# Folding quadcopter with a stabilised camera

## Who needs it
System builders add their own sensors and software to a ready aircraft, and sell it for mapping, inspection and pilot training. They need one platform that travels in a car, carries their payload and can be serviced in the field.

## Flight targets
- Size class: 900 mm from motor to motor across the diagonal
- Payload: 5 kg, camera included
- Mass with battery and camera: 6.3 kg
- Take-off mass: 11 kg at most
- Hover at 11 kg: 30 minutes on 1,300 W

## Handling
- Folded, with propellers and landing gear on: within 500 x 420 mm and 520 mm high
- One person unfolds it and changes the battery without tools
- One control on the outside cuts all power
- A payload up to 250 mm deep clears the ground

## Camera
- Looks straight down and 25° up
- Pans 130° each way
- Holds the horizon at 35° of bank

## Environment
- Light rain, and up to 40 °C
- Landings on grass and gravel, where the landing gear may catch

## Must fit
- Battery: 22.2 V, 30 Ah, 2.6 kg, 242 x 99 x 66 mm without its handle. The pack's maker will adapt its contacts and fittings to suit.
- Customers' payload plates: four M4 screws on a 58 mm square

## Volume and cost
- 400 aircraft a year
- Build cost under €3,000 without the battery, with tooling written off over four years

# The design

## Eleven kilograms on 1,300 watts

At 11 kg the aircraft weighs 108 N, or 27 N a rotor. A 535 mm propeller sweeps 0.225 m², so ideal hover takes 27 × √(27 / (2 × 1.2 × 0.225)) = 191 W. The budget is 325 W a rotor, so motor, controller and propeller together must reach 59%. On the 900 mm diagonal the rotors stand 636 mm apart, which leaves 101 mm between discs.

I allow 50 N a rotor at 5,200 rpm. That is 200 / 108 = 1.85 times the weight, and it sizes the arms.

| Question | Chosen | Alternative | Why it loses |
|---|---|---|---|
| Rotors | four, 535 mm | six on the same circle, 450 mm apart, 400 mm propellers | disc area falls from 0.90 to 0.75 m²: 1,300 × √(0.90/0.75) = 1,420 W |
| Folding | arms swing down | arms swing level along the body | 2 × (304 + 32.5 − 103) = 467 mm long, and the skids stand 443 mm wide: too big for 500 x 420 |
| Battery | slides in from the tail | drops in from above | needs a 242 x 99 mm hole in the plate that ties the arms |
| Body | moulded hull round a metal frame | load-bearing carbon shell | handwork on every hull, against one mould shared by 1,600 |

Four rotors leave no redundancy: a failed motor brings the aircraft down. The manual must therefore forbid flight over people, unless the customer adds a parachute that also stops the rotors, and counts it as payload.

## An arm that folds but does not rattle

The rotor stands 287 mm beyond the joint's face: 50 N × 0.287 m = 14.4 N m. A hinge pin with running clearance would rattle under that. The pin therefore only guides and slows the folding, with 0.24 mm of play in its lug. In flight a hand-turned collar, a union nut on M33 x 1.5, draws the arm socket's 31 mm flange against the fork's nose. The moment pulls on the flange's far edge with about 14.4 / 0.031 = 460 N. To keep the seat from gaping at full thrust, the collar's preload must be well above 14.4 / 0.0155 = 930 N, at which the flange would already tip on its edge; how far above, and whether a bare hand reaches that, is to be worked out and measured before release. A greased O-ring brakes the collar, and a stop ring keeps it on the arm.

The arm is a 25 x 23 mm carbon tube. At the end of its sleeve it sees 50 × 252 = 12,600 N mm on a section modulus of 435 mm³, or 29 MPa.

With the collar released, disc springs should give about 1 N m of friction against 1.4 N m of arm weight, which slows the arm's fall.

## Arm and leg loads pass the nylon by

Each fork stands between a side link below and the frame plate above, 35 mm apart. At the middle of its screws the moment is 50 × 0.333 = 16.7 N m, a couple of about 480 N in those two sheets. Two milled cross members join the sides, one just ahead of the battery and one arching over it. Steel sleeves in the hull take the screws' preload, so the nylon cannot creep under the heads.

For landing I take a skid that catches with 95 N. At 0.36 m below the hull that is 34 N m at the leg's root, and 72 MPa in its carbon tube at the socket's mouth. A brace above each leg turns the moment into 34 / 0.035 = 970 N in link and plate. Each of its two webs takes half of that, and bends with 485 N × 12 mm = 5,800 N mm. At the neck the webs are 14 mm wide and 4 mm thick, which makes 156 MPa; at 2.5 mm they would see 400, and 6061-T6 yields at about 240.

## What each axis asks of its drive

| Axis | Needs | Gets |
|---|---|---|
| Rotor | about 0.75 N m in hover at 11 kg; 0.75 × 50 / 27 = 1.39 at full thrust | direct outrunner, 1.05 N m rated, 1.4 peak, which is no margin on an estimate, so the motor must become stronger; two 688 bearings |
| Camera roll, pitch | 0.4 kg out of balance by 0.3 mm: 1.2 mN m, plus acceleration | 30 mN m rated, 50 peak |
| Camera yaw | acceleration and lead drag | 60 mN m rated, 100 peak |

A brass weight opposite the pitch motor balances the camera, so small direct motors suffice. Their hollow shafts pass the leads. Four soft dampers part the gimbal from rotor vibration, and pins catch it if a damper tears. The ball's rear half is aluminium, because it is the camera's heat sink.

## Tools where numbers repay them

| Pieces | Material | Process | What that asks of the shape |
|---|---|---|---|
| Chassis, battery door | PA6-GF30 | injection moulding | draft; one slide forms the chassis's hatch |
| Canopy, crown, gimbal box, ball front | ASA | injection moulding | thin walls, draft |
| Blades, leg tees | PA6-GF30 | injection moulding | gate lands; split tees |
| Pod housing and clamp | aluminium A380 | die casting | draft, cooling ribs; four sets an aircraft |
| Frame plate, side links, deck, gimbal plates | aluminium 6061-T6 | laser cutting | flat |
| Battery stop | aluminium 5052-H32 | laser cutting, one bend | inside radius of 2 mm |
| Arm fork, arm socket | aluminium 7075-T6 | turning and milling | pockets open to the cutter |
| Cross members, braces, leg sockets, hubs, yoke, cradle, yaw arm | aluminium 6061-T6 | milling | inner corners to suit cutters |
| Motor base and bell, collar, stop ring, gimbal posts | aluminium 6061-T6 | turning | seats on one axis |
| Hinge pin; motor shaft | stainless 420; 303 | turning; pin hardened and ground | a relief beside the pin's thread |
| Lead and fork seals | EPDM | rubber moulding | squeezed in place |

The cost aim decides the sheet parts: laser cutting needs no tool at 400 a year. It also keeps arms and legs to stock carbon tube, cut to length.

Bought in are the battery, motor stators and magnets, speed controllers, gimbal motors, camera, flight controller, radio, receiver, compass, bearings, latches and fasteners.

## Current and air pressure

Hover at 11 kg draws about 353 W a rotor, or 4 × 353 / 22.2 = 64 A. All motors at their 900 W peak draw 162 A, so the battery socket is rated 200 A. It floats 1 mm, and two guide pins enter the pack before its contacts do. Two leads a pole run to the power board, over the frame plate's guarded nose edge and through a clamp.

Each arm tube carries two power leads and a signal lead, with 27 mm of slack coiled inside; folding takes 20. A hose joins the barometer to a membrane port under the hull, away from pressure changes inside. The compass sits low in one leg, far from the power leads.

## Built from the belly up

Sleeves go into the chassis first, then battery stop, inner frame, forks, leg sockets and braces. The gimbal is wired from the camera outward and hung on its posts. Frame plate, boards and deck follow, then legs, arms, battery and door, canopy and propellers.

For service, six screws free the canopy. The legs unclamp, and keys return them to the same heading. Two quarter-turn latches and the pack's catch free the battery.

## Verdict against the brief

| Target | Verdict |
|---|---|
| 900 mm diagonal | met: 2 × 450 |
| 6.3 kg with battery and camera | missed: estimated at 7.2 kg, to be weighed; the 0.9 kg too much is a fifth of all but the battery |
| 5 kg payload within 11 kg | missed: 7.2 − 0.4 + 5 = 11.8 kg; at 11 kg about 4.2 kg remains, less what stronger motors and any parachute add. Does the buyer accept both misses, or a dearer, lighter build? |
| 30 min hover at 11 kg on 1,300 W | missed: 666 Wh / 1,300 W = 31 min to an empty pack, with no landing reserve, but 0.75 N m at 3,820 rpm is already 300 W at each shaft, which leaves 25 of its 325 W for losses, while motor and controller at 85% lose 300 / 0.85 − 300 = 53, so hover draws 4 × 353 = 1,412 W and empties the pack in 28 min; a larger propeller must lower the 300 W, and needs a motor of over 1.4 N m peak, both to be worked out |
| Folded 500 x 420 x 520 mm | met: 443 x about 370 x 468, blades laid along the arms |
| Payload 250 mm deep | met: mounting face 309 mm above ground |
| Camera angles | met: 90° down, 40° up, ±150° pan, ±40° roll; panned 90° toward the low side of a 35° bank, the camera must look 35° up to see the horizon, so its upward stop stands 5° past the bank, like the roll's |
| No tools for unfolding or battery | battery met: latches and catch work by hand; unfolding not yet shown: the collars turn by hand, but must also reach the preload that keeps their seats shut |
| One power control | met: button in the hull's side opens the pack's main switch |
| Rain, 40 °C | to be tested: the seals under spray, and the heat of motors, speed controllers, battery and closed hull in hover at 11 kg |
| Rough landings | to be tested: only foam feet cushion them, though legs and braces are sized for a 95 N drag |
| Battery and payload plate | met: the 99 x 66 mm pack slides into 100 x 68, with 2 mm of play behind its 242; M4 on 58 x 58 |
| 400 a year under €3,000 | not costed; served by laser-cut sheet, stock tubes and shared moulds, but parts, labour and a 1,600th of the tooling must be added up before release |

There are three more weak spots. Nothing senses a loose collar, so it belongs on the preflight list, and a switch at each fork must block the motors until the collar is home. Its seat, its seal against rain and a trip point within the last quarter turn, or 0.4 mm, are to be worked out. The arms have no fuses of their own and rely on the pack's; one that blew in flight would bring the aircraft down, so I add none, but shorting an arm on the bench must show that the pack cuts off before the arm's leads burn. With the full 5 kg aboard, hover takes 1,412 × (11.8 / 11)^1.5 = 1,570 W and empties the pack in 25 minutes, or 28 at best once hover at 11 kg keeps to 1,300 W.

Not yet in the model that follows:
- needed before release: collar switches, propeller and motor, the buyer's answer on mass

design.py (build123d, millimetres) builds the pieces and their assembly, and ends with product, the parts list, where each made piece names the folder of its shop programs. Its other words: bodies: what moves as one, the first standing still; joins: how the copies of a body hold; joints: a tree, each at 0 in the pose drawn; stops: copies that meet at the end of a range; couples: gears, screws, belts and cables; cables: drawn only; order: each copy with the way it comes from, and how far; show: about six seconds of the product at work; carries: the load of its use; yearly: how many are made in a year; spec: the ratings, loads, sizes and flows of such a product; drives: what moves each axis; tools: tool points with their payload; balances: it walks, flies, swims or balances; tolerances: datums, sizes and fits that matter, by piece. Part 1 of 4:

FILE: design.py
"""Folding 900 mm quadcopter with a three-axis ball camera. The nose points to -y."""
import math
from functools import cache

from build123d import *


# ---- Layout. Heights of the body's pieces count from the plane of the arms' axes.
ARM_Z = 386
MOTOR_R = 450
ARM_ANGLES = (315, 45, 135, 225)  # front right, rear right, rear left, front left
TUBE_D, TUBE_BORE = 25, 23  # carbon tube of arms and legs
M2_CLEAR, M25_CLEAR, M3_CLEAR, M4_CLEAR = 2.4, 2.9, 3.4, 4.5
M3_WASHER, M3_WIDE_WASHER = (3.2, 7, 0.5), (3.2, 9, 0.8)
M3_LIMITER, M4_LIMITER = (4.1, 6.5), (5.1, 8)  # steel sleeves that take a screw's preload through the nylon hull; 0.55 of play round the screw takes its shrinkage and swell
MELT_FIT = 0.08  # by which the hull's holes are smaller than the knurled sleeves and inserts
DRAFT = 1

# ---- Canopy and crown: rings of corners (x, y, z) on the right half, nose to tail
RIM = [(50, -155), (63, -128), (111, -80), (111, -67), (101, 0), (111, 67), (111, 80), (63, 128), (57, 155)]
CANOPY_Z, CANOPY_WALL, SKIRT_WALL = 21.2, 1.5, 3
SKIRT_TOP = (34, 34, 30, 30, 30, 29, 28, 32, 34)
SCALLOP_FOOT = [(45, -152, 36.5), (60, -123, 38), (101, -78, 33), (85, -48, 35), (81, 0, 35), (85, 46, 33.5), (101, 78, 31), (60, 123, 35), (52, 152, 36)]
SCALLOP_TOP = [(41, -150, 38.5), (57, -118, 41), (93, -76, 36.5), (78, -48, 43), (74, 0, 42), (78, 46, 39.5), (93, 76, 33), (56, 118, 37.5), (48, 150, 37.5)]
SPINE_FOOT = [(31, -147, 42), (50, -113, 46), (63, -80, 51), (59, -45, 55), (54, 0, 53), (51, 45, 48), (49, 80, 44), (46, 118, 41), (43, 148, 39)]
SPINE_EDGE = [(17, -144, 49), (33, -121, 55.5), (47, -78, 68), (44, -45, 68), (37, 0, 68), (32, 45, 63), (32, 80, 56.5), (34, 118, 47.5), (36, 145, 41)]
SPINE_LINE = [(-170, 40), (-78, 67), (8, 67), (58, 60.5), (170, 34)]  # side view of the ridge
CROWN_FOOT = [(17, -143, 47), (32, -121, 53), (47, -78, 66.5), (39, -22, 66.5), (27, 8, 66.5)]
CROWN_SHOULDER = [(15, -133, 64), (27, -117, 67), (41, -77, 73), (32, -23, 75), (23, -2, 73)]
CROWN_TOP = [(13, -125), (22, -112), (32, -75), (24, -29), (18, -20)]
CROWN_FRONT_Z, CROWN_REAR_Z = 72.5, 81.5
CANOPY_SCREWS = [(s * x, y) for x, y in ((56, -122), (91, 0), (56, 122)) for s in (1, -1)]
WELL_D, WELL_FLOOR = 6, 2.5
GASKET_T, GASKET_W = 2.5, 4

# ---- Chassis
RIM_Z, BAND_Z, TRAY_Z, FLOOR_Z = 19.5, 1, -22, -72
WALL, FLOOR_T = 1.7, 2.5
TRAY_NOSE, TRAY_TAIL = (50, -149, -16), (55, 152, -20)
BELLY_TOP = [(50, -146.5, -26), (58, -123, TRAY_Z), (69, -110, TRAY_Z), (61, -86, TRAY_Z), (59, 0, TRAY_Z), (61, 86, TRAY_Z), (66, 108, TRAY_Z), (58, 124, TRAY_Z), (54.8, 151.5, -28)]
BELLY_WAIST, BELLY_WAIST_Z = [(50, -140.5), (55.5, -122), (59, -108), (57.5, -86), (55.5, 0), (56, 86), (57, 106), (56, 124), (54.4, 151)], -48
BELLY_CHINE, BELLY_CHINE_Z = [(50.5, -135.5), (53, -121), (54.5, -107), (54.5, -86), (54, 0), (54, 86), (54, 106), (54, 124), (54, 150.3)], -67
BELLY_FLOOR = [(39, -129), (40.5, -119), (41.5, -106), (42, -86), (42, 0), (42, 86), (42, 106), (42, 124), (42, 146)]
PANEL_TOP, PANEL_FOOT, PANEL_DEPTH = (20, -147.5, -12), (27, -135.5, -68), 6  # floor of the nose's sunk panel: half width, y, z
SCOOP_AT, SCOOP_ANGLE, SCOOP_W, SCOOP_Z, SCOOP_DEPTH = (63, -116.5), 50, 8, (-27, -50), 4  # sunk into each front shoulder of the belly
FIN_X, FIN_T, FIN_Z, FIN_Y = (-36, -29, -21, -14, -7, 0, 7, 14, 21, 29, 36), 2, -77, (-129, 60)
PAYLOAD_PITCH, PAYLOAD_Y, PAYLOAD_INSERT_D = 58, 10, 5.6  # four M4 hard points in the belly, round the centre of mass
BAY_W, BAY_H, BAY_FRONT, BAY_Z = 100, 68, -101, -65  # battery bay, 245 x 100 x 68 at least
RAIL_X, GUIDE_Y = 44, (-70, -10, 50, 110)
HATCH_Y, HATCH_BACK, HATCH_W, HATCH_Z = 155, 144, 108, (-68.5, 16)  # frame of the battery door
DOOR_Y, DOOR_T, DOOR_PIVOT, DOOR_OPEN, DOOR_SEAT_Z = 156.4, 2.5, (160.4, -71.5), 150, 12.5
KNUCKLE_R, KNUCKLE_W, LUG_X, HEEL_L, DOOR_PIN_D, DOOR_PIN_L = 3.5, 4, 32, 8.4, 3, 10
DOOR_RIB, DOOR_RIB_Z, DOOR_GASKET_T, DOOR_GASKET_TOP = (95, 33), -41.5, 2, 9.5
LATCH_X, LATCH_Z, LATCH_TURN, CAM_REACH, CAM_T = 36, -7, 90, 16, 2  # the door's two quarter-turn latches
STRIKE_Y = 153.4 - WALL  # the hull's inner face over the hatch, behind which the cams and the battery's catch lie
PANEL_D, PANEL_HOLE, PANEL_NUT = 12, 12.2, (14, 2)  # M12 x 1 bodies of the latches and the power button
BUTTON_Y, BUTTON_Z, BUTTON_L = 48, -2, 15  # in the hull's right side, behind the leg
SPRUE_D = 4.2  # seat of the mould's sprue on the middle fin
GROMMET_AT, GROMMET_HOLE, GROMMET_D, GIMBAL_LEAD_D = (26, -116), 10, 13, 3  # the holes pass the leads' plugs
LEG_GROMMET_AT = (-82, 0)  # for the compass's lead
VENT_AT, VENT_HOLE = (0, 100), 3  # keeps pressure off the hull's seals
STATIC_D, STATIC_L, BARB_D, BARB_L, STATIC_TUBE_D = 6, 9, 2, 5, 3  # the barometer's own port under the tray, and its hose
ANTENNA_AT, SMA_D, SMA_HOLE = (84, 40), 6.35, 6.5  # SMA bulkhead jack, 1/4-36
SMA_L, SMA_DEPTH, JACK_NUT_T = 13, 5.5, 2  # the jack's barrel, on whose end the antenna seats 1 mm short of the nut
STATIC_AT = (ANTENNA_AT[0], -ANTENNA_AT[1])

# ---- Inner frame and avionics
PLATE_T, DECK_T = 2, 1.5
BOARD_W, BOARD_L, BOARD_R, BOARD_T = 84, 90, 4, 2
BOARD_HOLES = [(sx * 36, sy * 39) for sy in (-1, 1) for sx in (1, -1)]
OUTLET_Y, TERMINAL_X, TERMINAL_Y, CONTROL_PLUG_X, RADIO_PLUG_X = 20, (10.5, 24), -37, -14, 18
BOARD_LIFT, DECK_LIFT = 8, 15
BOARD_Z = RIM_Z + BOARD_LIFT
DECK_Z = BOARD_Z + BOARD_T + DECK_LIFT
CROSS_Y, CROSS_T, CROSS_END, CROSS_ARCH, CROSS_WEB = 104, 6, 70, (51.5, 4, 4.2), 1.5  # the arch over the battery: half width, height, radius
CROSS_TOP_X, CROSS_FOOT_X, CROSS_TAP = (22, 62), (56.5, 65.5), (7.5, 9.5)
DECK_POSTS = [(s * CROSS_TOP_X[0], -CROSS_Y) for s in (1, -1)]
PLATE_END, NOSE_EDGE, SIDE_EDGE, RUNG_W = 131, CROSS_Y + 6, 49, 10  # edges of the frame plate and its windows, and the rung that ties the two legs
BRACE_W, BRACE_L, BRACE_FOOT, BRACE_ARCH, BRACE_WEB, BRACE_TOP, BRACE_R = 22, 49, 5, 16, 4, 6, 3.2  # stands on a leg's four screws and reaches up to the frame plate
BRACE_NECK, BRACE_STEP, BRACE_STEP_R, TIE_SCREW_Y = 14, 21, 2, 5
BATTERY_LEAD_D, BUTTON_LEAD_D = 5, 2.4
LEAD_CLAMP, LEAD_CLAMP_Y, LEAD_CLAMP_SCREW, LEAD_CLAMP_LIFT, LEAD_SQUEEZE = (74, 8, 6), -96, 16.5, 10, 0.2  # two grooved bars on standoffs hold the leads clear of the frame
LEAD_X, GIMBAL_LEAD_X, BUTTON_LEAD_X = (4, 10), 28.5, 33.5
GUARD_WALL, GUARD_LEG, NOSE_GUARD_L, SIDE_GUARD_L, SIDE_GUARD_Y = 1.2, 2.8, 80, 34, 27  # rubber U section on the edges that leads cross
CLIPS, CLIP_W, CLIP_Z = [(SIDE_EDGE - 4.5, -24), (-8, 0)], 8, 3.2  # for the leads of the power button and the gimbal's control
CONTROLLER, CONTROLLER_Y = (39, 54, 14), -6
RECEIVER_D, RECEIVER_H, RECEIVER_Y = 44, 13, -72
PAD_SIZE, PAD_T = 34, 2
RADIO, RADIO_Y, RADIO_EAR = (52, 42, 14), 80, 31
PLUG_H, PLUG_L = 4.4, 3  # latching JST GH plugs, as far as they stand out of their sockets
BATTERY = (99, 242, 66)
BATTERY_END = BAY_FRONT + BATTERY[1]
GRIP_W, GRIP_H, GRIP_DEPTH, HANDLE_OUT, HANDLE_BAR = 58, 46, 11, 13, (4, 8)  # the pack's handle over its finger pocket
CATCH_W, CATCH_T, CATCH_L, CATCH_BARB, CATCH_TURN, CATCH_THUMB = 20, 2.5, 31, 4.7, 5, 17  # the pack's own spring catch, and the thumb's room in it
CATCH_PLAY = 2  # behind catch and pack: hull, stop and pack stray 1.7 at worst. The door's pads take it up, and the contacts overlap by 12
TOP_PAD, TOP_PAD_AT, DOOR_PAD, DOOR_PAD_X = (12, 52, 20), (41, 71), (15, 29, 20), 38
STOP_W, STOP_TOP, STOP_FOOT, STOP_BEND, STOP_WINDOW = 72, -11, -44, 2, (48, 42, 6, (0, -72))
STOP_OPENING = (22, 18, 4, (0, -48))
SOCKET_Z, SOCKET_W, SOCKET_H, SOCKET_EAR, SOCKET_NOSE, SOCKET_BACK = -24, 34, 16, 25, 16, 8  # above the pack's middle, so that it mates one way up only
SOCKET_FLOAT, FLOAT_POST_D, FLOAT_L, FLOAT_HOLE, FLOAT_EAR_T = 1, 4.2, 8, 7, 3  # it floats in two rubber grommets
CONTACT_X, CONTACT_D, CONTACT_TAIL, CONTACT_TIP = 7, 8, 14, 15
SOCKET_SCREWS = [(SOCKET_EAR, SOCKET_Z), (-SOCKET_EAR, SOCKET_Z)]
GUIDE_PINS, GUIDE_PIN_D, GUIDE_PIN_L, GUIDE_STUD, GUIDE_HOLE = [(18, -50), (-18, -50)], 7, 18, (4, 8), 4.1  # enter the pack before the contacts do, and carry its front

# ---- Arm hinge: x runs outward along the arm, from the fork's shoulder
FORK_R, FORK_L, FORK_W, FORK_H = 153, 47, 38, 35
FORK_SCREWS = [(x, y) for x in (-42, -30) for y in (14, -14)]
FORK_DOWELS, FORK_DOWEL, DOWEL_SLIP = [(-36, 14), (-36, -14)], (3, 8), 0.04  # set the arm's direction on the side link
FORK_BORE, FORK_MOUTH, FORK_THROAT, FORK_WINDOW = 20, (25, 2), -22, (21, 22)
FORK_POCKETS = [[(-18, 3), (-11, 3), (-11, 15), (-18, 15)], [(-9.5, 3), (-2.5, 3), (-2.5, 15), (-9.5, 15)], [(-17.5, 1.5), (-10, -6), (-2.5, 1.5)], [(-18, -1), (-18, -16), (-11.5, -8)]]
POCKET_DEPTH, POCKET_R = 7.5, 1.6
LOCK_D, LOCK_PITCH, LOCK_RELIEF, NOSE_L = 33, 1.5, 2.4, 10  # M33 x 1.5 on the fork's nose: the collar is a union nut that draws the socket's flange against it
LOCK_RING, LOCK_GROOVE = (28, 2), (31.55, 2.6)  # greased O-ring in the collar's land, squeezed 11%, which brakes it
PIVOT_X, PIVOT_Z, PIVOT_D, CHEEK_HOLE = -7, -10, 4, 6
EYE_D = PIVOT_D + 0.2  # loose, so that the locked arm doesn't load the pin
LUG_W, LUG_R, LUG_HEEL, SLOT_W, SLOT_TOP, SLOT_RELIEF = 12, 3.7, 4, 13.7, -4, 4.4
SLOT_END = PIVOT_X - LUG_HEEL
FLANGE_D, FLANGE_T, SLEEVE_D, SLEEVE_L = 31, 3, 28, 35
LEAD_WINDOW = (18, 10.5, 3.2)  # in the socket's flange; an XT60 plug passes it
COLLAR_D, COLLAR_L, COLLAR_GAP, COLLAR_MOUTH, COLLAR_LAND, FLUTES, FLUTE_D, FLUTE_DEPTH, FLUTE_L = 38, 34, 0.5, 33, 6.6, 30, 6, 0.5, 26.5
COLLAR_SEAT = NOSE_L + FLANGE_T - COLLAR_GAP
LOCK_TURNS, FOLD = 7, 90
STOP_RING_D, STOP_RING_NECK, NOTCHES, NOTCH_D, NOTCH_DEPTH, NOTCH_L = 32.4, (30.5, 5), 4, 10, 1.5, 5
TUBE_SCREW_X, TUBE_SCREW_L, TUBE_SCREW_HOLE = 29, 5, 3.1  # two M3 set screws in the stop ring pin sleeve and tube, and end at the tube's bore
PIN_HEAD_D, PIN_HEAD_T, PIN_LIFT, PIN_SLOT = 7.5, 2, 0.3, (1.5, 1)
HINGE_WASHER, HINGE_BUSH_L = (4.2, 9, 0.8), 10
DISC_SPRING, DISC_FITTED = (4.2, 10, 0.5, 0.75), 0.56
FORK_SEAL_L, FORK_SEAL_LIP, SEAL_LEAD_Y, SEAL_SIGNAL_Z, SEAL_SLIT, SIGNAL_D = 6, 0.7, 2.8, 4.2, 0.8, 2
COIL_X, COIL_R, COIL_PITCH, COIL_TURNS = 55, 7, 64, 2  # slack of the leads in the tube: 27 mm, of which the fold takes 20

# ---- Motor pod: the origin is where the motor's axis meets the arm's
MOTOR_D, POD_W, POD_WALL, POD_TOP, POD_END = 65, 36, 1.7, 13, -33
ARM_TUBE_L = MOTOR_R + POD_END - FORK_R - NOSE_L - FLANGE_T
POD_BODY = [(POD_TOP, 0), (-6, 0.5), (-14, 6.5)]  # height, and how far the side stands in
POD_NOSE = [(POD_TOP, 0, 58, 10, 17), (10, 0.1, 51, 10, 16.8), (5, 0.2, 35, 10, 16.6), (-13, 0.6, 31, 11, 14.5), (-22, 0.8, 27, 19, 12), (-24.5, 2.8, 24, 21, 10)]  # height, set-in, half angle, back corner
PILLARS, PILLAR_D, PILLAR_SEAT = [(x, s * 18.5, z) for x, z in ((-11, -9), (17, -14)) for s in (1, -1)], 8.8, 4
CLAMP_END, CLAMP_D, CLAMP_GAP, CLAMP_BOSS, CLAMP_SEAT = -72, 28.6, 0.3, 9, 5
CLAMP_SCREWS = [(x, s * 17.8) for x in (-64, -46) for s in (1, -1)]
CLAMP_RIBS = (-64, -58, -52, -46)
POD_RIBS, POD_RIB_T, POD_RIB_OUT, POD_RIB_Z = (-19, -3, 9), 2, 3, -6  # cooling ribs beside the pillars
POD_DRAIN_X = 26.5  # lets out rain that runs down the tube
PEG_X, PEG_D, PEG_H = -55, 4, 2.5  # clocks the pod on the arm's tube
LENS_W, LENS_H, LENS_Z, LENS_SEAT = 12, 24, -2.5, 30
LIGHT_W, LIGHT_H, LIGHT_R, LIGHT_T, LIGHT_X, LIGHT_Z, LIGHT_PLUG_Z = 24, 24.8, 1, 1.6, 25, -12, -7
ESC, ESC_SCREW, ESC_TAP = (38, 25, 10), 14, (5, 6.5)

# ---- Motor, on the same origin
BASE_TOP, TUBE_OD, STATOR_Z, BEARING_TOP = 18, 20, 22, 37
STATOR_BORE, SPOKES, SPOKE_SLOT_R, SPOKE_SLOT_W, SPOKE_SLOT_ARC, SPOKE_SLOT_Z = 32, 4, 12.2, 4.2, 55, 17  # the stator's seat is a ring on spokes round the bearing tube
BEARING_688, LOWER_BEARING_Z = (8, 16, 5), 17.5
STATOR_D, STATOR_H, SLOTS, POLES, MAGNET_OD, AIR_GAP = 57, 12, 24, 28, 63, 0.3
MAGNET_T, MAGNET_GAP = 1.1, 1.2  # the rest of the ring is the steel that carries their flux
PHASE_X, PHASE_D, PHASE_Y, SEAL_SQUEEZE = -24, 3.4, (-4.4, 0, 4.4), 0.3  # three 14 AWG leads and their seal
BASE_POCKETS, BASE_POCKET_R, BASE_POCKET_W, BASE_POCKET_DEPTH = ((-21, 42), (73, 22), (-95, 22)), 24, 13, 3.5
BASE_VENT_R, BASE_VENT_W = 25.5, 6  # through the side pockets' floors: air for the stator, and a way out for rain
BELL_Z, BELL_ROOF, BELL_TOP, BELL_BOSS_D, BELL_BOSS_Z = 19, 37.5, 39.7, 28, 42.5
VENTS, VENT_Z, VENT_H, VENT_CUTTER, VENT_DEPTH = 12, 34.5, 2.5, 20, 4
WINDOWS, WINDOW_R, WINDOW_W, WINDOW_ARC = 6, 22.5, 11, 21
SHAFT_HEAD_D, SHAFT_HEAD_T, SHIM_T = 10, 2, 0.5

# ---- Propeller, 21 inch: x runs along the blade from its pivot
BLADE_PIVOT, HUB_W, HUB_T, HUB_D, HUB_SCREW, HUB_POST_D, HUB_PIN_D = 19.5, 16, 4, 28, 10.5, 6.5, 4
ROOT_D, ROOT_FLAT, ROOT_T, ROOT_H, WASHER_T, HUB_PLATE_T, SHOULDER_D = 16, 7.7, 5, 6.5, 1, 2, 5
HUB_WINDOW = (22, 6)
FRICTION_CORD, FRICTION_GAP = 2, 1.5  # an O-ring of 80 Shore presses the root between its washers
HUB_DROP = 2  # its ends reach down round the bell's boss, for the blade screws' thread
SHOULDER_SEAT = 2  # depth of the seat that pilots each blade screw's shoulder in the hub
HUB_H = HUB_T + ROOT_H + 2 * WASHER_T + FRICTION_GAP
BLADE_Z = BELL_BOSS_Z + HUB_T + WASHER_T + ROOT_H / 2
BLADE = [(0, 6, -6, 0, 0, 4.2), (10, 6.5, -6.5, 0, 0, 4.4), (20, 9.5, -11, 2, -1.5, 4.4), (30, 15, -22, 5, -6.5, 4.2), (42, 18, -29, 6.5, -10, 3.8), (58, 19, -30, 6.5, -10, 3.6),
         (82, 18.5, -28, 6, -7.5, 3.2), (112, 17, -24, 5, -4.5, 2.9), (146, 15, -20, 4.5, -2, 2.6), (180, 13, -16, 4, -0.5, 2.2), (206, 11.5, -13.3, 3.6, 0.3, 2),
         (226, 10.3, -11.6, 3.3, 0.7, 1.8), (240, 9.5, -10.6, 3.1, 0.9, 1.7), (248, 9, -10, 3, 1, 1.6)]  # x, y and z of both edges, thickness
EDGE_T, WINGLET = 0.8, 8
BLADE_FOLD = (118, 114.5)  # leading edge first, trailing edge first, until the blade meets a post of the hub

# ---- Landing gear
SKID_X, FOOT_D, LEG_ANGLE = 207, 29, 20
SKID_Z, SKID_D, SKID_BORE, SKID_L = FOOT_D / 2, 20, 18, 320
FOOT_L, FOOT_CAP = 42, 5
LEG_RUN = (ARM_Z + TRAY_Z - SKID_Z) / math.cos(math.radians(LEG_ANGLE))  # skid's axis to chassis
LEG_X = SKID_X - LEG_RUN * math.sin(math.radians(LEG_ANGLE))
LEG_SOCKET_L, LEG_SOCKET_D, LEG_DEPTH, LEG_HEAD_Z, LEG_HEAD = 37, 30, 29, 23, [(13, -24), (16, 0), (13, 24)]
LEG_BORE = TUBE_D + 0.1  # takes the 25 mm carbon tube, which is bought to 0.05 either way; the slit clamp closes it
LEG_SCREW_X, LEG_SCREW_Y, LEG_TAP = 7, 19, (9, 11)
KEY_AT, KEY_PIN, KEY_TIP, KEY_NOTCH = (-4, 26.5), (3, 14), 10, 3.05  # two dowels key the notched tube in its socket; off the middle, so that it goes in one way only
KEY_HOLE = KEY_PIN[0] - 0.02  # a press fit, which alone keeps the keys in
EAR_X, EAR_W, EAR_R, EAR_SCREW_X, EAR_SCREW_Z, SLIT_W, SLIT_SAW = -22.5, 12, 3.5, -19, (4, 15), 1.5, 40
LEG_TUBE_L = round(LEG_RUN - LEG_SOCKET_L + LEG_DEPTH - SKID_D / 2, 1)
TEE_L, TEE_H, TEE_WALL, TEE_GAP, TEE_BOLT_Y, TEE_EAR, TEE_SEAT = 72, 37, 2.2, 0.25, 28, (20.5, 18), 3.5
COMPASS, COMPASS_Z, HOLDER_D, HOLDER_L, HOLDER_T = (4, 14, 20), 55, TUBE_BORE - 0.2, 72, 2  # in the left leg, far from the power leads; heights from the leg's bolt

# ---- Gimbal: the origin is the centre of the ball
MOUNT_AT, YAW_Y = (0, -90, 223), 10.5  # the yaw axis stands behind the ball's centre, over the centre of mass of all that pans
BALL_AT = (0, MOUNT_AT[1] - YAW_Y, MOUNT_AT[2])
WEIGHT_D, WEIGHT_BORE, WEIGHT_L, WEIGHT_Y, WEIGHT_SCREW_Z = 28, 10.2, 7.5, -6.5, 9  # brass, opposite the pitch motor and ahead of its axis: balances roll and pitch
CAMERA_LEAD_D, MOTOR_LEAD_D, LEAD_SLOT = 1.2, 0.8, 4  # ten micro-coaxial wires, a motor's or an encoder's bundle, and the camera lead's way through the cradle's wall
FINE_PLUG = (5, 1.4)  # keyed flat plugs of the gimbal's inner leads, 5.2 across corners: they pass the hollow shafts
BALL_R, BALL_WALL, BALL_FLAT, BALL_FACE, WINDOW_D, WINDOW_T = 37.5, 1.8, 33, 33, 32, 1.5
BALL_SCREW, BALL_WELL_D, BALL_SEAT = (27, 18.5), 4.2, 6.5
BALL_SCREWS = [(sx * BALL_SCREW[0], sz * BALL_SCREW[1]) for sx in (1, -1) for sz in (1, -1)]
SEAM_W, SEAM_DEPTH, SEAMS, CHIN_LINES = 1.1, 0.4, ([(22, 28), (22, 17), (17.5, 12)], [(20, -29), (20, -19), (28, -9)]), ((41, -24), (30, -27.5))
REAR_WALL, REAR_LUG_R, BALL_CUTTER, BALL_TAP = 1.2, 30.6, 12, (6.5, 8.5)  # the aluminium rear half is the camera's heat sink
CAMERA, CAMERA_LENS_D, CAMERA_BACK = (30, 40, 32), 24, 22
YAW_MOTOR, TILT_MOTOR = (36, 17, 26), (28, 15, 20)  # diameter, length, bolt circle of the case
ROTOR_PCD, HOLLOW_D = 15, 6
YOKE_IN, YOKE_OUT, YOKE_R, YOKE_BACK, BAND_W, CAP_D, CAP_OUT = 33.5, 38.5, 38.3, 42.5, 18, (34, 22), 39
YOKE_CHANNEL, YOKE_CUTTER, YOKE_SEAT, CAP_SEAT, CAP_HOLE = (3.4, 3.2), 16, 2.4, 2.2, 2.6  # the leads' channel, wide and deep; the pitch motor floats on its screws until the idle pin has centred it
IDLE_HEAD, IDLE_THREAD, IDLE_RELIEF, IDLE_SLOT, IDLE_TIP = (7, 1.5), (4, 0.5), (3.3, 1.2), (1, 0.8), 29.6  # a stub axle, piloted by its head and screwed into the yoke
YAW_Z, YAW_ARM_T, YAW_ARM_BEND, YAW_ARM_FRONT = 42.5, 4, 26, YAW_Y - 9
CHANNEL_W, CHANNEL_WEB = 4.6, 1.3  # for the leads in the yaw arm
CRADLE_T, CRADLE_WALL, CRADLE_ROOF, CRADLE_FLOOR, CRADLE_EAR, CRADLE_EAR_X = 17, 3, 2.5, 1.5, (7, 4), (13, 30)
BEARING_683, IDLE_BOSS_D, IDLE_SHOULDER_D, DRIVER_HOLE = (3, 7, 3), 10, 6, 4.7
CARRIER_Z, CARRIER_T = YAW_Z + YAW_MOTOR[1], PLATE_T
DAMPER_GAP, DAMPER_NECK, DAMPERS = 6, 6, [(s * x, y) for x, y in ((24, -30), (34, 30)) for s in (1, -1)]
DAMPER_TRAVEL = 4  # before the safety pins catch; the dampers sag 1.3 mm at rest and 3.7 at full thrust
HANGER_Z = CARRIER_Z + CARRIER_T + DAMPER_GAP
POSTS = [(s * 29, y) for y in (-4, 40) for s in (1, -1)]
POST_L = ARM_Z + FIN_Z - BALL_AT[2] - HANGER_Z - PLATE_T - M3_WASHER[2]
BOX, BOX_WALL, BOX_SCREWS = (40, 48, 21), 1.6, [(sx * 15.8, sy * 19.8) for sx in (1, -1) for sy in (1, -1)]
BOX_FLANGE, BOX_RECESS = 2.5, 2.4  # under the heads of its screws, in a recess at each corner
DRIVER_BOARD, DRIVER_LIFT, DRIVER_SLOT, YAW_LEAD_Y = (35, 30, 1.2), 6, 7, -13
DRIVER_SCREWS, DRIVER_Z = [(sx * 15, sy * 12.5) for sx in (1, -1) for sy in (1, -1)], DRIVER_LIFT + DRIVER_BOARD[2]
DRIVER_PLUGS = {"yaw motor": (-10, -11), "camera": (-10, -4), "pitch motor": (-10, 3), "pitch encoder": (-10, 10), "yaw encoder": (10, -11), "roll encoder": (10, -4), "roll motor": (10, 3)}
BOX_PANEL, BOX_PLUG = (22, 17), (6, 14)  # the controller's two sockets, in a notch of the box's back

ADD, CUT, KEEP = Mode.ADD, Mode.SUBTRACT, Mode.INTERSECT


# ---------------------------------------------------------------- features
def tan(degrees):
    return math.tan(math.radians(degrees))


def polar(r, degrees):
    return r * math.cos(math.radians(degrees)), r * math.sin(math.radians(degrees))


def square(pcd):
    return [polar(pcd / 2, a) for a in (45, 135, 225, 315)]


def facing(point, way):
    """A place whose z axis points that way."""
    return Plane(point, z_dir=way).location


def shape(points, radius=0, on=Plane.XY):
    """A sketch of one polygon, with round corners."""
    with BuildSketch(on) as sketch:
        area = sum(a[0] * b[1] - a[1] * b[0] for a, b in zip(points, [*points[1:], points[0]]))
        Polygon(*(points if area > 0 else points[::-1]), align=None)
        if radius:
            fillet(sketch.vertices(), radius)
    return sketch.sketch


def pad(width, length, radius=0, at=(0, 0), on=Plane.XY):
    return shape([(at[0] + i * width / 2, at[1] + j * length / 2) for i, j in ((-1, -1), (1, -1), (1, 1), (-1, 1))], radius, on)


def pins(d, spots, start, end, mode=ADD, draft=0, on=Plane.XY):
    """Round bosses or holes, d across at start; with draft they narrow toward end."""
    height, (low, high) = abs(end - start), (d / 2, d / 2 - abs(end - start) * tan(draft))[::1 if end > start else -1]
    with Locations(on.offset((start + end) / 2)), Locations(*[tuple(p) for p in spots]):
        Cone(low, high, height, mode=mode) if draft else Cylinder(low, height, mode=mode)


def block(xs, ys, zs, mode=ADD):
    extrude(pad(abs(xs[1] - xs[0]), abs(ys[1] - ys[0]), 0, (sum(xs) / 2, sum(ys) / 2), Plane.XY.offset(min(zs))), abs(zs[1] - zs[0]), mode=mode)


def turned(profile, axis=Axis.Z, mode=ADD):
    """Revolves (diameter, place along the axis) about z or x."""
    revolve(shape([(d / 2, s) for d, s in profile], on=Plane.XZ) if axis == Axis.Z else shape([(s, d / 2) for d, s in profile]), axis, mode=mode)


def countersinks(d, spots, on):
    """For ISO 10642 screws, sunk into the face of that plane."""
    with Locations(on), Locations(*spots):
        Cone(0, 1.13 * d, 1.13 * d, align=(Align.CENTER, Align.CENTER, Align.MAX), mode=CUT)


def whole(half):
    return [*half, *[(-p[0], *p[1:]) for p in reversed(half)]]


def inset(half, by, z=None, lift=0):
    """The ring moved inward in plan; z sets its heights, lift shifts them."""
    ring, out = [Vector(*p[:2]) for p in whole(half)], []
    for i, p in enumerate(half):
        a, b = (ring[i] - ring[i - 1]).normalized(), (ring[i + 1] - ring[i]).normalized()
        q = ring[i] + Vector(-a.Y - b.Y, a.X + b.X) * (by / (1 + a.dot(b)))
        height = p[2:] if z is None else (z[i] if isinstance(z, tuple) else z,)
        out.append((q.X, q.Y, *[h + lift for h in height]))
    return out


def faceted(rings, around, across):
    """A solid of flat facets through the rings, its creases blended over these lengths. The first and last ring are flat."""
    def eased(a, p, b, reach):
        return [p + (a - p) * min(reach / (a - p).length, 0.4), p, p + (b - p) * min(reach / (b - p).length, 0.4)]

    rows = []
    for half in rings:
        ring = [Vector(*p) for p in whole(half)]
        row = [q for i, p in enumerate(ring) for q in eased(ring[i - 1], p, ring[(i + 1) % len(ring)], around)]
        rows.append(row + row[:1])
    net = [[c[0], *[q for trio in zip(c, c[1:], c[2:]) for q in eased(*trio, across)], c[-1]] for c in zip(*rows)]
    columns = [span for i in range(0, len(net) - 1, 3) for span in (net[i:i + 3], net[i + 2:i + 4])]
    strips = [span for j in range(0, len(net[0]) - 1, 3) for span in ((j, j + 2), (j + 1, j + 4))][:-1]
    faces = [Face.make_bezier_surface([c[a:b] for c in column]) for column in columns for a, b in strips]
    faces += [Face(Wire([Edge.make_bezier(*[c[end] for c in column]) for column in columns])) for end in (0, -1)]
    return Solid(Shell(faces)).fix()


# ---------------------------------------------------------------- body
def under_spine(lift=0):
    with BuildPart() as part:
        extrude(shape([*[(y, z + lift) for y, z in SPINE_LINE], (170, -40), (-170, -40)], on=Plane.YZ), 170, both=True)
    return part.part


@cache
def canopy_form(depth=0):
    """The canopy's outside at depth 0, its inside at depth 1."""
    wall = CANOPY_WALL * depth
    rings = [inset(RIM, SKIRT_WALL * depth, CANOPY_Z - 2 * bool(depth)), inset(RIM, 0.8 + 2.5 * depth, SKIRT_TOP, -wall)]
    rings += [inset(ring, 0.9 * wall, lift=-wall) for ring in (SCALLOP_FOOT, SCALLOP_TOP, SPINE_FOOT, SPINE_EDGE)]
    with BuildPart() as part:
        add(faceted([*rings, inset(SPINE_EDGE, 3 + wall, 80)], 6, 2))
        add(under_spine(-wall), mode=KEEP)
    return part.part


def crown_window(grow=0):
    return shape(whole([p[:2] for p in inset(CROWN_FOOT, 8.5 - grow)]), 8 + grow, Plane.XY.offset(42))


@cache
def make_canopy():
    with BuildPart() as lip:  # keeps rain out under the crown
        extrude(crown_window(1.5), 30)
        add(under_spine(1.2), mode=KEEP)
        add(under_spine(-1), mode=CUT)
    with BuildPart() as wells:
        pins(WELL_D + 3.2, CANOPY_SCREWS, RIM_Z, 45, draft=-DRAFT)
        add(canopy_form(0.5), mode=KEEP)
    with BuildPart() as openings:
        extrude(crown_window(), 30)
        pins(WELL_D, CANOPY_SCREWS, RIM_Z + WELL_FLOOR, 50, draft=-DRAFT)
        pins(M3_CLEAR, CANOPY_SCREWS, RIM_Z - 1, 25)
    with BuildPart() as part:
        add(canopy_form())
        add(canopy_form(1), mode=CUT)
        add([lip.part, wells.part])
        add(openings.part, mode=CUT)
    return part.part


@cache
def crown_form(depth=0):
    wall = CANOPY_WALL * depth
    slope = (CROWN_REAR_Z - CROWN_FRONT_Z) / (CROWN_TOP[-1][1] - CROWN_TOP[0][1])
    top = [[(x, y, CROWN_FRONT_Z + slope * (y - CROWN_TOP[0][1]) - wall) for x, y in inset(CROWN_TOP, by + wall / 2)] for by in (0, 5)]
    return faceted([inset(CROWN_FOOT, 0.9 * wall - 0.5, 40), inset(CROWN_FOOT, 0.9 * wall, lift=-1 - 0.5 * wall), inset(CROWN_SHOULDER, 0.8 * wall, lift=-0.8 * wall), *top], 6, 1.5)


@cache
def make_crown():
    with BuildPart() as part:
        add(crown_form())
        add(crown_form(1), mode=CUT)
        add(under_spine(), mode=CUT)
        extrude(pad(9, 2.6, 0, (0, 5.2), Plane.XY.offset(SPINE_LINE[1][1])), 1.3, taper=DRAFT)  # land for the gate
    return part.part


def make_canopy_gasket():
    with BuildPart() as part:
        extrude(shape(whole(inset(RIM, 1)), 12), GASKET_T)
        extrude(shape(whole(inset(RIM, 1 + GASKET_W)), 8), GASKET_T, mode=CUT)
    return part.part


def scoops(wall):
    """Deepest under their roofs, they run out into the belly's shoulders."""
    (top, foot), half = SCOOP_Z, SCOOP_W / 2 + wall / 2
    facet = Plane(SCOOP_AT, x_dir=(*polar(1, SCOOP_ANGLE), 0), z_dir=(0, 0, 1))
    with BuildPart() as part:
        loft([shape(whole([(half, SCOOP_DEPTH + wall + (top - z) * tan(3)), (half + 3, -1 + wall)]), on=facet.offset(z)) for z in (top + wall, foot)])
        mirror(about=Plane.YZ)
    return part.part


@cache
def chassis_form(depth=0):
    """The hull's outside at depth 0, its inside at depth 1."""
    wall, floor = WALL * depth, FLOOR_T * depth
    tray = [TRAY_NOSE, *inset(RIM, 2.6, TRAY_Z)[1:-1], TRAY_TAIL]
    rings = [inset(BELLY_FLOOR, wall / 4, FLOOR_Z + floor), inset(BELLY_CHINE, wall, BELLY_CHINE_Z + floor * 0.6), inset(BELLY_WAIST, wall, BELLY_WAIST_Z),
             inset(BELLY_TOP, wall, lift=floor), inset(tray, wall, lift=floor), inset(RIM, 1.7 + wall, BAND_Z), inset(RIM, 1 + wall - 0.03 * bool(depth), RIM_Z + bool(depth))]
    (w1, y1, z1), (w0, y0, z0) = PANEL_TOP, PANEL_FOOT
    panel = [Face(Wire.make_polygon([(s * (w + flare + wall), y - out + wall, z) for s, w, y, z in ((1, w0, y0, z0 - 3), (1, w1, y1, z1 + flare + wall), (-1, w1, y1, z1 + flare + wall), (-1, w0, y0, z0 - 3))]))
             for flare, out in ((0, 0), (PANEL_DEPTH, PANEL_DEPTH + 2))]
    with BuildPart() as part:
        add(faceted(rings, 5, 2.2))
        loft(panel, mode=CUT)
        add(scoops(wall), mode=CUT)
    return part.part


def on_arms(spots, r=FORK_R):
    """Points given along an arm, on all four arms."""
    return [tuple((Rot(0, 0, a) * Pos(r + x, y)).position)[:2] for a in ARM_ANGLES for x, y in spots]


def leg_screws():
    return [(s * (LEG_X + i * LEG_SCREW_X), j * LEG_SCREW_Y) for s in (1, -1) for i in (-1, 1) for j in (-1, 1)]


def post_spots():
    return [(x, y + MOUNT_AT[1]) for x, y in POSTS]


def payload_spots():
    return [(i * PAYLOAD_PITCH / 2, PAYLOAD_Y + j * PAYLOAD_PITCH / 2) for j in (-1, 1) for i in (1, -1)]


def button_face():
    """The hull's outside, where the power button sits."""
    a, b, c = [Vector(*inset(RIM, by, z)[k]) for by, z, k in ((1.7, BAND_Z, 4), (1.7, BAND_Z, 5), (2.6, TRAY_Z, 4))]
    out = (c - a).cross(b - a).normalized()
    return Plane((a.X - (out.Y * (BUTTON_Y - a.Y) + out.Z * (BUTTON_Z - a.Z)) / out.X, BUTTON_Y, BUTTON_Z), z_dir=out)


def arm_notches():
    with BuildPart() as part:
        for a in ARM_ANGLES:
            notch = [(-FORK_W / 2 - 0.2, -FORK_H / 2 - 0.2), (FORK_W / 2 + 0.2, -FORK_H / 2 - 0.2), (FORK_W / 2 + 0.9, RIM_Z + 1), (-FORK_W / 2 - 0.9, RIM_Z + 1)]
            extrude(shape(notch, on=Plane.YZ.rotated((0, 0, a)).offset(120)), 18)
    return part.part


REAR = Plane((0, 0, 0), x_dir=(1, 0, 0), z_dir=(0, -1, 0))  # x, z; its offsets run toward the nose


def hatch_opening():
    with BuildPart() as part:
        extrude(pad(BAY_W + 0.6, BAY_H + 0.6, 1, (0, BAY_Z + BAY_H / 2), REAR.offset(3 - HATCH_BACK)), -20, taper=-DRAFT)
    return part.part


@cache
def chassis_moulding():
    floor, (hinge_y, hinge_z) = FLOOR_Z + FLOOR_T, DOOR_PIVOT
    with BuildPart() as lugs:
        extrude(pad(KNUCKLE_W + 0.4, 2 * KNUCKLE_R + 0.6, 0, (LUG_X, hinge_z), REAR.offset(-HATCH_BACK)), -22, taper=0.6)
        with BuildPart(mode=KEEP):
            block((0, 60), (HATCH_BACK, hinge_y), (hinge_z - 5, hinge_z + 5))
            pins(2 * KNUCKLE_R + 0.4, [DOOR_PIVOT], 0, 60, on=Plane.YZ)
        mirror(about=Plane.YZ)
    with BuildPart() as outside:
        extrude(pad(HATCH_W, HATCH_Z[1] - HATCH_Z[0], 4, (0, sum(HATCH_Z) / 2), REAR.offset(-HATCH_Y)), HATCH_Y - HATCH_BACK, taper=-DRAFT)
        add(lugs.part)
        for x in FIN_X:
            extrude(pad(FIN_T, FIN_Y[1] - FIN_Y[0], 0.8, (x, sum(FIN_Y) / 2), Plane.XY.offset(FLOOR_Z + 1)), FIN_Z - FLOOR_Z - 1, taper=1.5)
        pins(GROMMET_D + 2, whole([GROMMET_AT]), FLOOR_Z + 2, FIN_Z - 1, CUT, -2)
        pins(10.5, post_spots(), FLOOR_Z + 1, FIN_Z, draft=2)
        pins(9, payload_spots(), FLOOR_Z + 1, FIN_Z, draft=2)
        pins(SPRUE_D + 0.4, [(0, 0)], FLOOR_Z + 1, FIN_Z, draft=2)
        for spot in post_spots():
            extrude(pad(15, FIN_T, 0, spot, Plane.XY.offset(FLOOR_Z + 1)), FIN_Z - FLOOR_Z, taper=1.5)
    with BuildPart() as ribs:  # rails and guides of the battery
        extrude(pad(1.5, HATCH_BACK - BAY_FRONT - 6, 0, (RAIL_X, (HATCH_BACK + BAY_FRONT) / 2 - 1), Plane.XY.offset(BAY_Z)), -6, taper=-DRAFT)
        for y in GUIDE_Y:
            extrude(pad(10, 1, 0, (BAY_W / 2 + 5.5, y), Plane.XY.offset(TRAY_Z - 3)), FLOOR_Z - TRAY_Z + 3, taper=-0.6)
        mirror(about=Plane.YZ)
        add(chassis_form(0.5), mode=KEEP)
    with BuildPart() as openings:
        add([arm_notches(), hatch_opening()])
        pins(M3_LIMITER[1] - MELT_FIT, on_arms(FORK_SCREWS), TRAY_Z - 1, TRAY_Z + 3)
        pins(M4_LIMITER[1] - MELT_FIT, leg_screws(), TRAY_Z - 1, TRAY_Z + 3)
        pins(SMA_HOLE, [*whole([ANTENNA_AT]), STATIC_AT], TRAY_Z - 1, TRAY_Z + 3)
        pins(GROMMET_HOLE, [LEG_GROMMET_AT], TRAY_Z - 1, TRAY_Z + 3)
        pins(M3_LIMITER[1] - MELT_FIT, post_spots(), FIN_Z - 1, floor + 1)
        pins(PAYLOAD_INSERT_D - MELT_FIT, payload_spots(), FIN_Z - 1, floor + 1)
        pins(GROMMET_HOLE, whole([GROMMET_AT]), FLOOR_Z - 1, floor + 1)
        pins(VENT_HOLE, [VENT_AT], FLOOR_Z - 1, floor + 1)
    with BuildPart() as part:
        add([chassis_form(), outside.part])
        add(chassis_form(1), mode=CUT)
        add(ribs.part)
        add(openings.part, mode=CUT)
    return part.part


DOOR_PIN_EYE = DOOR_PIN_D + 0.2


@cache
def make_chassis():
    with BuildPart() as part:
        add(chassis_moulding())
        pins(DOOR_PIN_EYE, [DOOR_PIVOT], -LUG_X - 3, LUG_X + 3, CUT, on=Plane.YZ)
        pins(PANEL_HOLE, [(0, 0)], 1, -WALL - 1, CUT, on=button_face())
    return part.part


DOOR_LOW, KNUCKLE_X = DOOR_PIVOT[1] + KNUCKLE_R + 0.7, LUG_X - KNUCKLE_W - 0.5
DOOR_TURN = Axis((0, *DOOR_PIVOT), (-1, 0, 0))
LATCHES = whole([(LATCH_X, LATCH_Z)])


def knuckle_slab(x):
    with BuildPart() as part:
        extrude(pad(KNUCKLE_W, 80, 0, (x, DOOR_PIVOT[1]), REAR.offset(-DOOR_Y)), -14, taper=0.6)
    return part.part


@cache
def door_moulding():
    (y, z), x = DOOR_PIVOT, KNUCKLE_X
    low, high, inside = DOOR_LOW, HATCH_Z[1], REAR.offset(-DOOR_Y)
    with BuildPart() as heel:  # lies under the hatch's frame when the door is open
        block((x - KNUCKLE_W / 2, x + KNUCKLE_W / 2), (y - HEEL_L, y), (z - 2.5, HATCH_Z[0] - 0.1))
    with BuildPart() as rib:  # stiffens the door, and stands close behind the battery
        extrude(pad(*DOOR_RIB, 5, (0, DOOR_RIB_Z), inside), DOOR_Y - BATTERY_END - CATCH_PLAY, taper=0.7)
        extrude(pad(DOOR_RIB[0] - 3, DOOR_RIB[1] - 3, 3.5, (0, DOOR_RIB_Z), inside), DOOR_Y - BATTERY_END, taper=-0.7, mode=CUT)
    with BuildPart() as part:
        pins(2 * KNUCKLE_R, [DOOR_PIVOT], x - KNUCKLE_W / 2, x + KNUCKLE_W / 2, on=Plane.YZ)
        extrude(shape([(y - KNUCKLE_R, z), (y + KNUCKLE_R, z), (DOOR_Y + DOOR_T, z + 16), (DOOR_Y + 0.5, z + 16)], on=Plane.YZ.offset(x)), KNUCKLE_W / 2, both=True)
        add(heel.part.rotate(DOOR_TURN, -DOOR_OPEN))
        add(knuckle_slab(x), mode=KEEP)
        mirror(about=Plane.YZ)
        extrude(pad(HATCH_W, high - low, 4, (0, (high + low) / 2), inside), -DOOR_T, taper=2)
        add(rib.part)
        pins(4, whole([(LATCH_X, DOOR_SEAT_Z)]), -DOOR_Y, -HATCH_Y, draft=2, on=REAR)  # seat on the hull and set the gasket's squeeze
        pins(PANEL_HOLE, LATCHES, -DOOR_Y, -DOOR_Y - DOOR_T, CUT, on=REAR)
    return part.part

def make_battery_door():
    with BuildPart() as part:
        add(door_moulding())
        pins(DOOR_PIN_D, [DOOR_PIVOT], -LUG_X, LUG_X, CUT, on=Plane.YZ)
    return part.part


def make_door_gasket():
    width, height, middle = HATCH_W - 0.4, DOOR_GASKET_TOP - DOOR_LOW, (0, (DOOR_GASKET_TOP + DOOR_LOW) / 2)
    with BuildPart() as part:
        extrude(pad(width, height, 4, middle), DOOR_GASKET_T)
        extrude(pad(width - 10, height - 10, 2, middle), DOOR_GASKET_T, mode=CUT)
    return part.part


def cross_screws(xs):
    return [(s * x, y) for y in (-CROSS_Y, CROSS_Y) for x in xs for s in (1, -1)]


def cross_outline():
    (x, z, radius), half = CROSS_ARCH, FORK_H / 2
    with BuildSketch(REAR.offset(-CROSS_T / 2)) as sketch:
        RectangleRounded(2 * CROSS_END, FORK_H, 1)
        add(pad(2 * x, FORK_H, radius, (0, z - half)), mode=CUT)
    return sketch.sketch


def cross_pockets():
    with BuildSketch(REAR.offset(-CROSS_T / 2)) as sketch:
        add([pad(36, 8.5, 2.1, (0, 10.75)), pad(26, 8.5, 2.1, (39, 10.75)), pad(13, 13, 2.1, (61, 0))])
        mirror(about=Plane.YZ)
    return sketch.sketch


@cache
def make_cross_member():  # carries the arms' bending over the battery, from side link to side link
    with BuildPart() as part:
        extrude(cross_outline(), CROSS_T)
        extrude(cross_pockets(), CROSS_T - CROSS_WEB, mode=CUT)
        for xs, side in ((CROSS_TOP_X, 1), (CROSS_FOOT_X, -1)):
            for d, depth in zip((3, 2.5), CROSS_TAP):
                pins(d, whole([(x, 0) for x in xs]), side * FORK_H / 2, side * (FORK_H / 2 - depth), CUT)
    return part.part


def radio_screws():
    return whole([(RADIO_EAR, RADIO_Y)])


def lead_clamp_screws():
    return whole([(LEAD_CLAMP_SCREW, LEAD_CLAMP_Y)])


def tie_screws():
    return whole([(LEG_X, TIE_SCREW_Y), (LEG_X, -TIE_SCREW_Y)])


def plate_nuts():
    return CANOPY_SCREWS + BOARD_HOLES + radio_screws() + lead_clamp_screws()


@cache
def make_frame_plate():
    rung = RUNG_W / 2
    side = [(SIDE_EDGE, rung), (67, rung), (73, 12), (87, 12), (94, 24), (99, 56), (79, 60), (74, 64), (90, 80), (80, 90), (64, 74), (SIDE_EDGE, 92)]
    with BuildPart() as part:
        with BuildSketch():
            add(shape(whole(inset(RIM, 1.4 + WALL)), 9))
            with PolarLocations(124, 4, 45):
                RectangleRounded(20, FORK_W, 1)
            for sy in (1, -1):
                add(shape(whole([(75, sy * 165), (75, sy * PLATE_END), (SIDE_EDGE, sy * PLATE_END), (SIDE_EDGE, sy * NOSE_EDGE)]), 4), mode=CUT)
            add(shape(whole([(39, -90), (39, -52), (30, -44), (30, -rung)]), 5), mode=CUT)
            add(shape(whole([(30, rung), (30, 50), (24, 58), (24, 97)]), 5), mode=CUT)
            for sx in (1, -1):
                for sy in (1, -1):
                    add(shape([(sx * x, sy * y) for x, y in side], 2.5), mode=CUT)
        extrude(amount=PLATE_T)
        pins(M3_CLEAR, on_arms(FORK_SCREWS) + cross_screws(CROSS_TOP_X), 0, PLATE_T, CUT)
        pins(M4_CLEAR, tie_screws(), 0, PLATE_T, CUT)
        pins(4.2, plate_nuts(), 0, PLATE_T, CUT)  # for M3 self-clinching nuts
    return part.part


LEG_TAPS = [(i * LEG_SCREW_X, j * LEG_SCREW_Y) for i in (-1, 1) for j in (-1, 1)]


def brace_outline():
    """A hat section across the aircraft's length."""
    web, inner, end = BRACE_ARCH / 2 + BRACE_WEB, BRACE_ARCH / 2, BRACE_L / 2
    with BuildSketch(Plane.YZ.offset(-BRACE_W / 2)) as sketch:
        Polygon(*whole([(end, 0), (end, BRACE_FOOT), (web, BRACE_FOOT), (web, FORK_H)]), align=None)
        fillet([v for v in sketch.vertices() if abs(v.X) < end - 1 and v.Y < FORK_H - 1], BRACE_R)
        add(pad(2 * inner, 2 * (FORK_H - BRACE_TOP), BRACE_R), mode=CUT)
    return sketch.sketch


@cache
def make_leg_brace():  # turns the leg's root moment into a pull and a push on side link and frame plate
    with BuildPart() as part:
        extrude(brace_outline(), BRACE_W)
        for side in (1, -1):
            extrude(pad(BRACE_W, FORK_H, BRACE_STEP_R, (side * (BRACE_NECK + BRACE_W) / 2, BRACE_STEP + FORK_H / 2), REAR), BRACE_L, both=True, mode=CUT)
        pins(M4_CLEAR, LEG_TAPS, 0, BRACE_FOOT, CUT)
        pins(4, [(0, TIE_SCREW_Y), (0, -TIE_SCREW_Y)], FORK_H, FORK_H - BRACE_TOP - 1, CUT)
    return part.part


def make_lead_clamp():  # one of two bars; its grooves are at z = 0
    width, length, thickness = LEAD_CLAMP
    with BuildPart() as part:
        extrude(pad(width, length, 1.5), thickness)
        for d, xs in ((BATTERY_LEAD_D, LEAD_X), (GIMBAL_LEAD_D, [GIMBAL_LEAD_X]), (BUTTON_LEAD_D, [BUTTON_LEAD_X])):
            pins(d - LEAD_SQUEEZE, whole([(x, 0) for x in xs]), -length, length, CUT, on=REAR)
        pins(M3_CLEAR, whole([(LEAD_CLAMP_SCREW, 0)]), 0, thickness, CUT)
    return part.part


def make_side_link():  # ties two forks and a leg together
    rear = [(95, 12), (102, 67), (102, 78), (71, CROSS_Y + 5.5), (CROSS_ARCH[0], CROSS_Y + 5.5), (CROSS_ARCH[0], CROSS_Y - 6), (64, 80)]
    right = lambda spots: [p for p in spots if p[0] > 0]
    with BuildPart() as part:
        extrude(shape([*rear, (66, 0), *[(x, -y) for x, y in reversed(rear)]], 3), PLATE_T)
        for y in (-54, 0, 54):
            extrude(pad(20 if y else 14, 14, 5, (82, y)), PLATE_T, mode=CUT)
        pins(M3_CLEAR, right(on_arms(FORK_SCREWS) + cross_screws(CROSS_FOOT_X)), 0, PLATE_T, CUT)
        countersinks(3, right(cross_screws(CROSS_FOOT_X)), Plane((0, 0, 0), x_dir=(1, 0, 0), z_dir=(0, 0, -1)))
        pins(M4_CLEAR, right(leg_screws()), 0, PLATE_T, CUT)
        pins(FORK_DOWEL[0] + DOWEL_SLIP, right(on_arms(FORK_DOWELS)), 0, PLATE_T, CUT)
        pins(SMA_HOLE, [ANTENNA_AT, STATIC_AT], 0, PLATE_T, CUT)
    return part.part


def make_deck():
    with BuildPart() as part:
        extrude(shape(whole([(27, -CROSS_Y - 5), (27, -CROSS_Y + 5), (20, -90), (20, -54), (41, -44), (41, -33), (20, -26), (20, 18), (41, 33), (41, 44), (30, 44), (14, 22)]), 3), DECK_T)
        for y, width, length in ((-40, 34, 18), (-100, 26, 10)):
            extrude(pad(width, length, 4, (0, y)), DECK_T, mode=CUT)
        for y in (CONTROLLER_Y, RECEIVER_Y):
            extrude(pad(PAD_SIZE - 10, PAD_SIZE - 10, 4, (0, y)), DECK_T, mode=CUT)
        pins(M3_CLEAR, BOARD_HOLES + DECK_POSTS, 0, DECK_T, CUT)
    return part.part


def make_battery_stop():  # carries the battery's socket and guide pins, and spreads the gimbal's pull
    floor, wall = FLOOR_Z + FLOOR_T, BAY_FRONT - PLATE_T
    with BuildPart() as part:
        with BuildSketch(Plane.YZ) as side:
            Polygon((wall, floor), (STOP_FOOT, floor), (STOP_FOOT, floor + PLATE_T), (BAY_FRONT, floor + PLATE_T), (BAY_FRONT, STOP_TOP), (wall, STOP_TOP), align=None)
            fillet(side.vertices().sort_by_distance((wall, floor))[0], STOP_BEND + PLATE_T)
            fillet(side.vertices().sort_by_distance((BAY_FRONT, floor + PLATE_T))[0], STOP_BEND)
        extrude(amount=STOP_W / 2, both=True)
        extrude(pad(*STOP_WINDOW, Plane.XY.offset(floor)), PLATE_T, mode=CUT)
        extrude(pad(*STOP_OPENING, REAR.offset(-BAY_FRONT)), PLATE_T, mode=CUT)
        pins(M3_CLEAR, post_spots(), floor, floor + PLATE_T, CUT)
        extrude(pad(SOCKET_W + 2 * SOCKET_FLOAT, SOCKET_H + 2 * SOCKET_FLOAT, 2, (0, SOCKET_Z), REAR.offset(-BAY_FRONT)), PLATE_T, mode=CUT)
        pins(FLOAT_POST_D, SOCKET_SCREWS, -BAY_FRONT, -wall, CUT, on=REAR)  # for M3 self-clinching standoffs
        pins(GUIDE_HOLE, GUIDE_PINS, -BAY_FRONT, -wall, CUT, on=REAR)
    return part.part


def make_power_board():
    with BuildPart() as part:
        extrude(pad(BOARD_W, BOARD_L, BOARD_R), BOARD_T)
        pins(3.2, BOARD_HOLES, 0, BOARD_T, CUT)
    return part.part


def foam(width, length, thickness):
    with BuildPart() as part:
        extrude(pad(width, length, 3), thickness)
    return part.part


def make_top_pad():
    return foam(*TOP_PAD)


def make_door_pad():
    return foam(*DOOR_PAD)


def make_avionics_pad():
    return foam(PAD_SIZE, PAD_SIZE, PAD_T)


# ---------------------------------------------------------------- arm hinge
SIDE = Plane.XZ  # x, z; its offsets run toward -y
LOCK_ROOT = LOCK_D - 1.4 * LOCK_PITCH
FORK_NOSE = [(LOCK_ROOT, 0), (LOCK_ROOT, LOCK_RELIEF), (LOCK_D, LOCK_RELIEF), (LOCK_D, NOSE_L - 1), (LOCK_D - 2, NOSE_L)]
FORK_THROUGH = [(FORK_MOUTH[0], NOSE_L), FORK_MOUTH, (FORK_BORE, FORK_MOUTH[1] - (FORK_MOUTH[0] - FORK_BORE) / 2)]  # the cone leads the seal in
NOSE_STEP = (NOSE_L - 1, PIVOT_Z + 0.5)  # lets the flange's lower edge swing by


def lug_slot():
    """Its end stops the folded arm; the corners are relieved for the washers."""
    with BuildSketch(Plane.XY.offset(SLOT_TOP)) as sketch:
        add(pad(30, SLOT_W, 0, (SLOT_END + 15, 0)))
        with Locations(*[(SLOT_END, s * (SLOT_W - SLOT_RELIEF) / 2) for s in (1, -1)]):
            SlotCenterToCenter(2, SLOT_RELIEF)
    return sketch.sketch


def fork_window(width, on):
    return pad(45, width, 5.5, (FORK_THROAT - 22.5, 0), on)


@cache
def make_arm_fork():
    with BuildPart() as part:
        block((-FORK_L, 0), (-FORK_W / 2, FORK_W / 2), (-FORK_H / 2, FORK_H / 2))
        turned([(0, 0), *FORK_NOSE, (0, NOSE_L)], Axis.X)
        turned([(0, -FORK_L), (FORK_BORE, -FORK_L), *FORK_THROUGH[::-1], (0, NOSE_L)], Axis.X, CUT)
        extrude(fork_window(FORK_WINDOW[0], Plane.XY), FORK_H, both=True, mode=CUT)
        extrude(fork_window(FORK_WINDOW[1], SIDE), FORK_W, both=True, mode=CUT)
        extrude(lug_slot(), -FORK_H, mode=CUT)
        block((NOSE_STEP[0], NOSE_L), (-FORK_W, FORK_W), (-FORK_H, NOSE_STEP[1]), CUT)
        for side in (1, -1):
            for pocket in FORK_POCKETS:
                extrude(shape(pocket, POCKET_R, SIDE.offset(side * FORK_W / 2)), -side * POCKET_DEPTH, mode=CUT)
        pins(CHEEK_HOLE, [(PIVOT_X, PIVOT_Z)], -FORK_W, FORK_W, CUT, on=SIDE)
        pins(FORK_DOWEL[0], FORK_DOWELS, -FORK_H, 0, CUT)
        pins(3, FORK_SCREWS, -FORK_H, FORK_H, CUT)
    return part.part


def make_fork_seal():  # shuts the hull off from the open hinge and grips the arm's leads
    body, lip = FORK_BORE - 0.6, FORK_BORE + 2 * FORK_SEAL_LIP
    with BuildPart() as part:
        turned([(0, 0), (body, 0), (lip, 1.5), (lip, FORK_SEAL_L - 1.5), (body, FORK_SEAL_L), (0, FORK_SEAL_L)])
        pins(PHASE_D, whole([(SEAL_LEAD_Y, 0)]), 0, FORK_SEAL_L, CUT)
        pins(SIGNAL_D, [(0, SEAL_SIGNAL_Z)], 0, FORK_SEAL_L, CUT)
        for side in (1, -1):  # slit, so that it goes over leads that have their plugs on; the bore squeezes the slits shut
            block((side * SEAL_LEAD_Y, side * lip), (-SEAL_SLIT / 2, SEAL_SLIT / 2), (0, FORK_SEAL_L), CUT)
        block((-SEAL_SLIT / 2, SEAL_SLIT / 2), (SEAL_SIGNAL_Z, lip), (0, FORK_SEAL_L), CUT)
    return part.part


LUG_EYE = (PIVOT_X - NOSE_L, PIVOT_Z)
LUG_END = LUG_EYE[0] - LUG_R
SOCKET_BORE = TUBE_D + 0.1  # 25 mm carbon tube and its glue line


def lug_outline():
    (x, z), top = LUG_EYE, PIVOT_Z + LUG_R
    with BuildSketch() as sketch:
        with BuildLine():
            Polyline((x, top), (0, top), (0, z - LUG_HEEL), (x + 2, z - LUG_HEEL), (x, z - LUG_R))
            ThreePointArc((x, z - LUG_R), (LUG_END, z), (x, top))
        make_face()
    return sketch.sketch


def lead_window():
    return pad(*LEAD_WINDOW, on=Plane.YZ)


@cache
def make_arm_socket():
    with BuildPart() as part:
        turned([(0, 0), (FLANGE_D, 0), (FLANGE_D, FLANGE_T), (SLEEVE_D, FLANGE_T), (SLEEVE_D, SLEEVE_L - 0.6), (SLEEVE_D - 0.8, SLEEVE_L),
                (SOCKET_BORE + 0.8, SLEEVE_L), (SOCKET_BORE, SLEEVE_L - 0.4), (SOCKET_BORE, FLANGE_T), (0, FLANGE_T)], Axis.X)
        extrude(lead_window(), FLANGE_T, mode=CUT)
        extrude(SIDE * lug_outline(), LUG_W / 2, both=True)
        pins(EYE_D, [LUG_EYE], -LUG_W, LUG_W, CUT, on=SIDE)
        pins(TUBE_SCREW_HOLE, [(TUBE_SCREW_X, 0)], -SLEEVE_D, SLEEVE_D, CUT, on=SIDE)
    return part.part
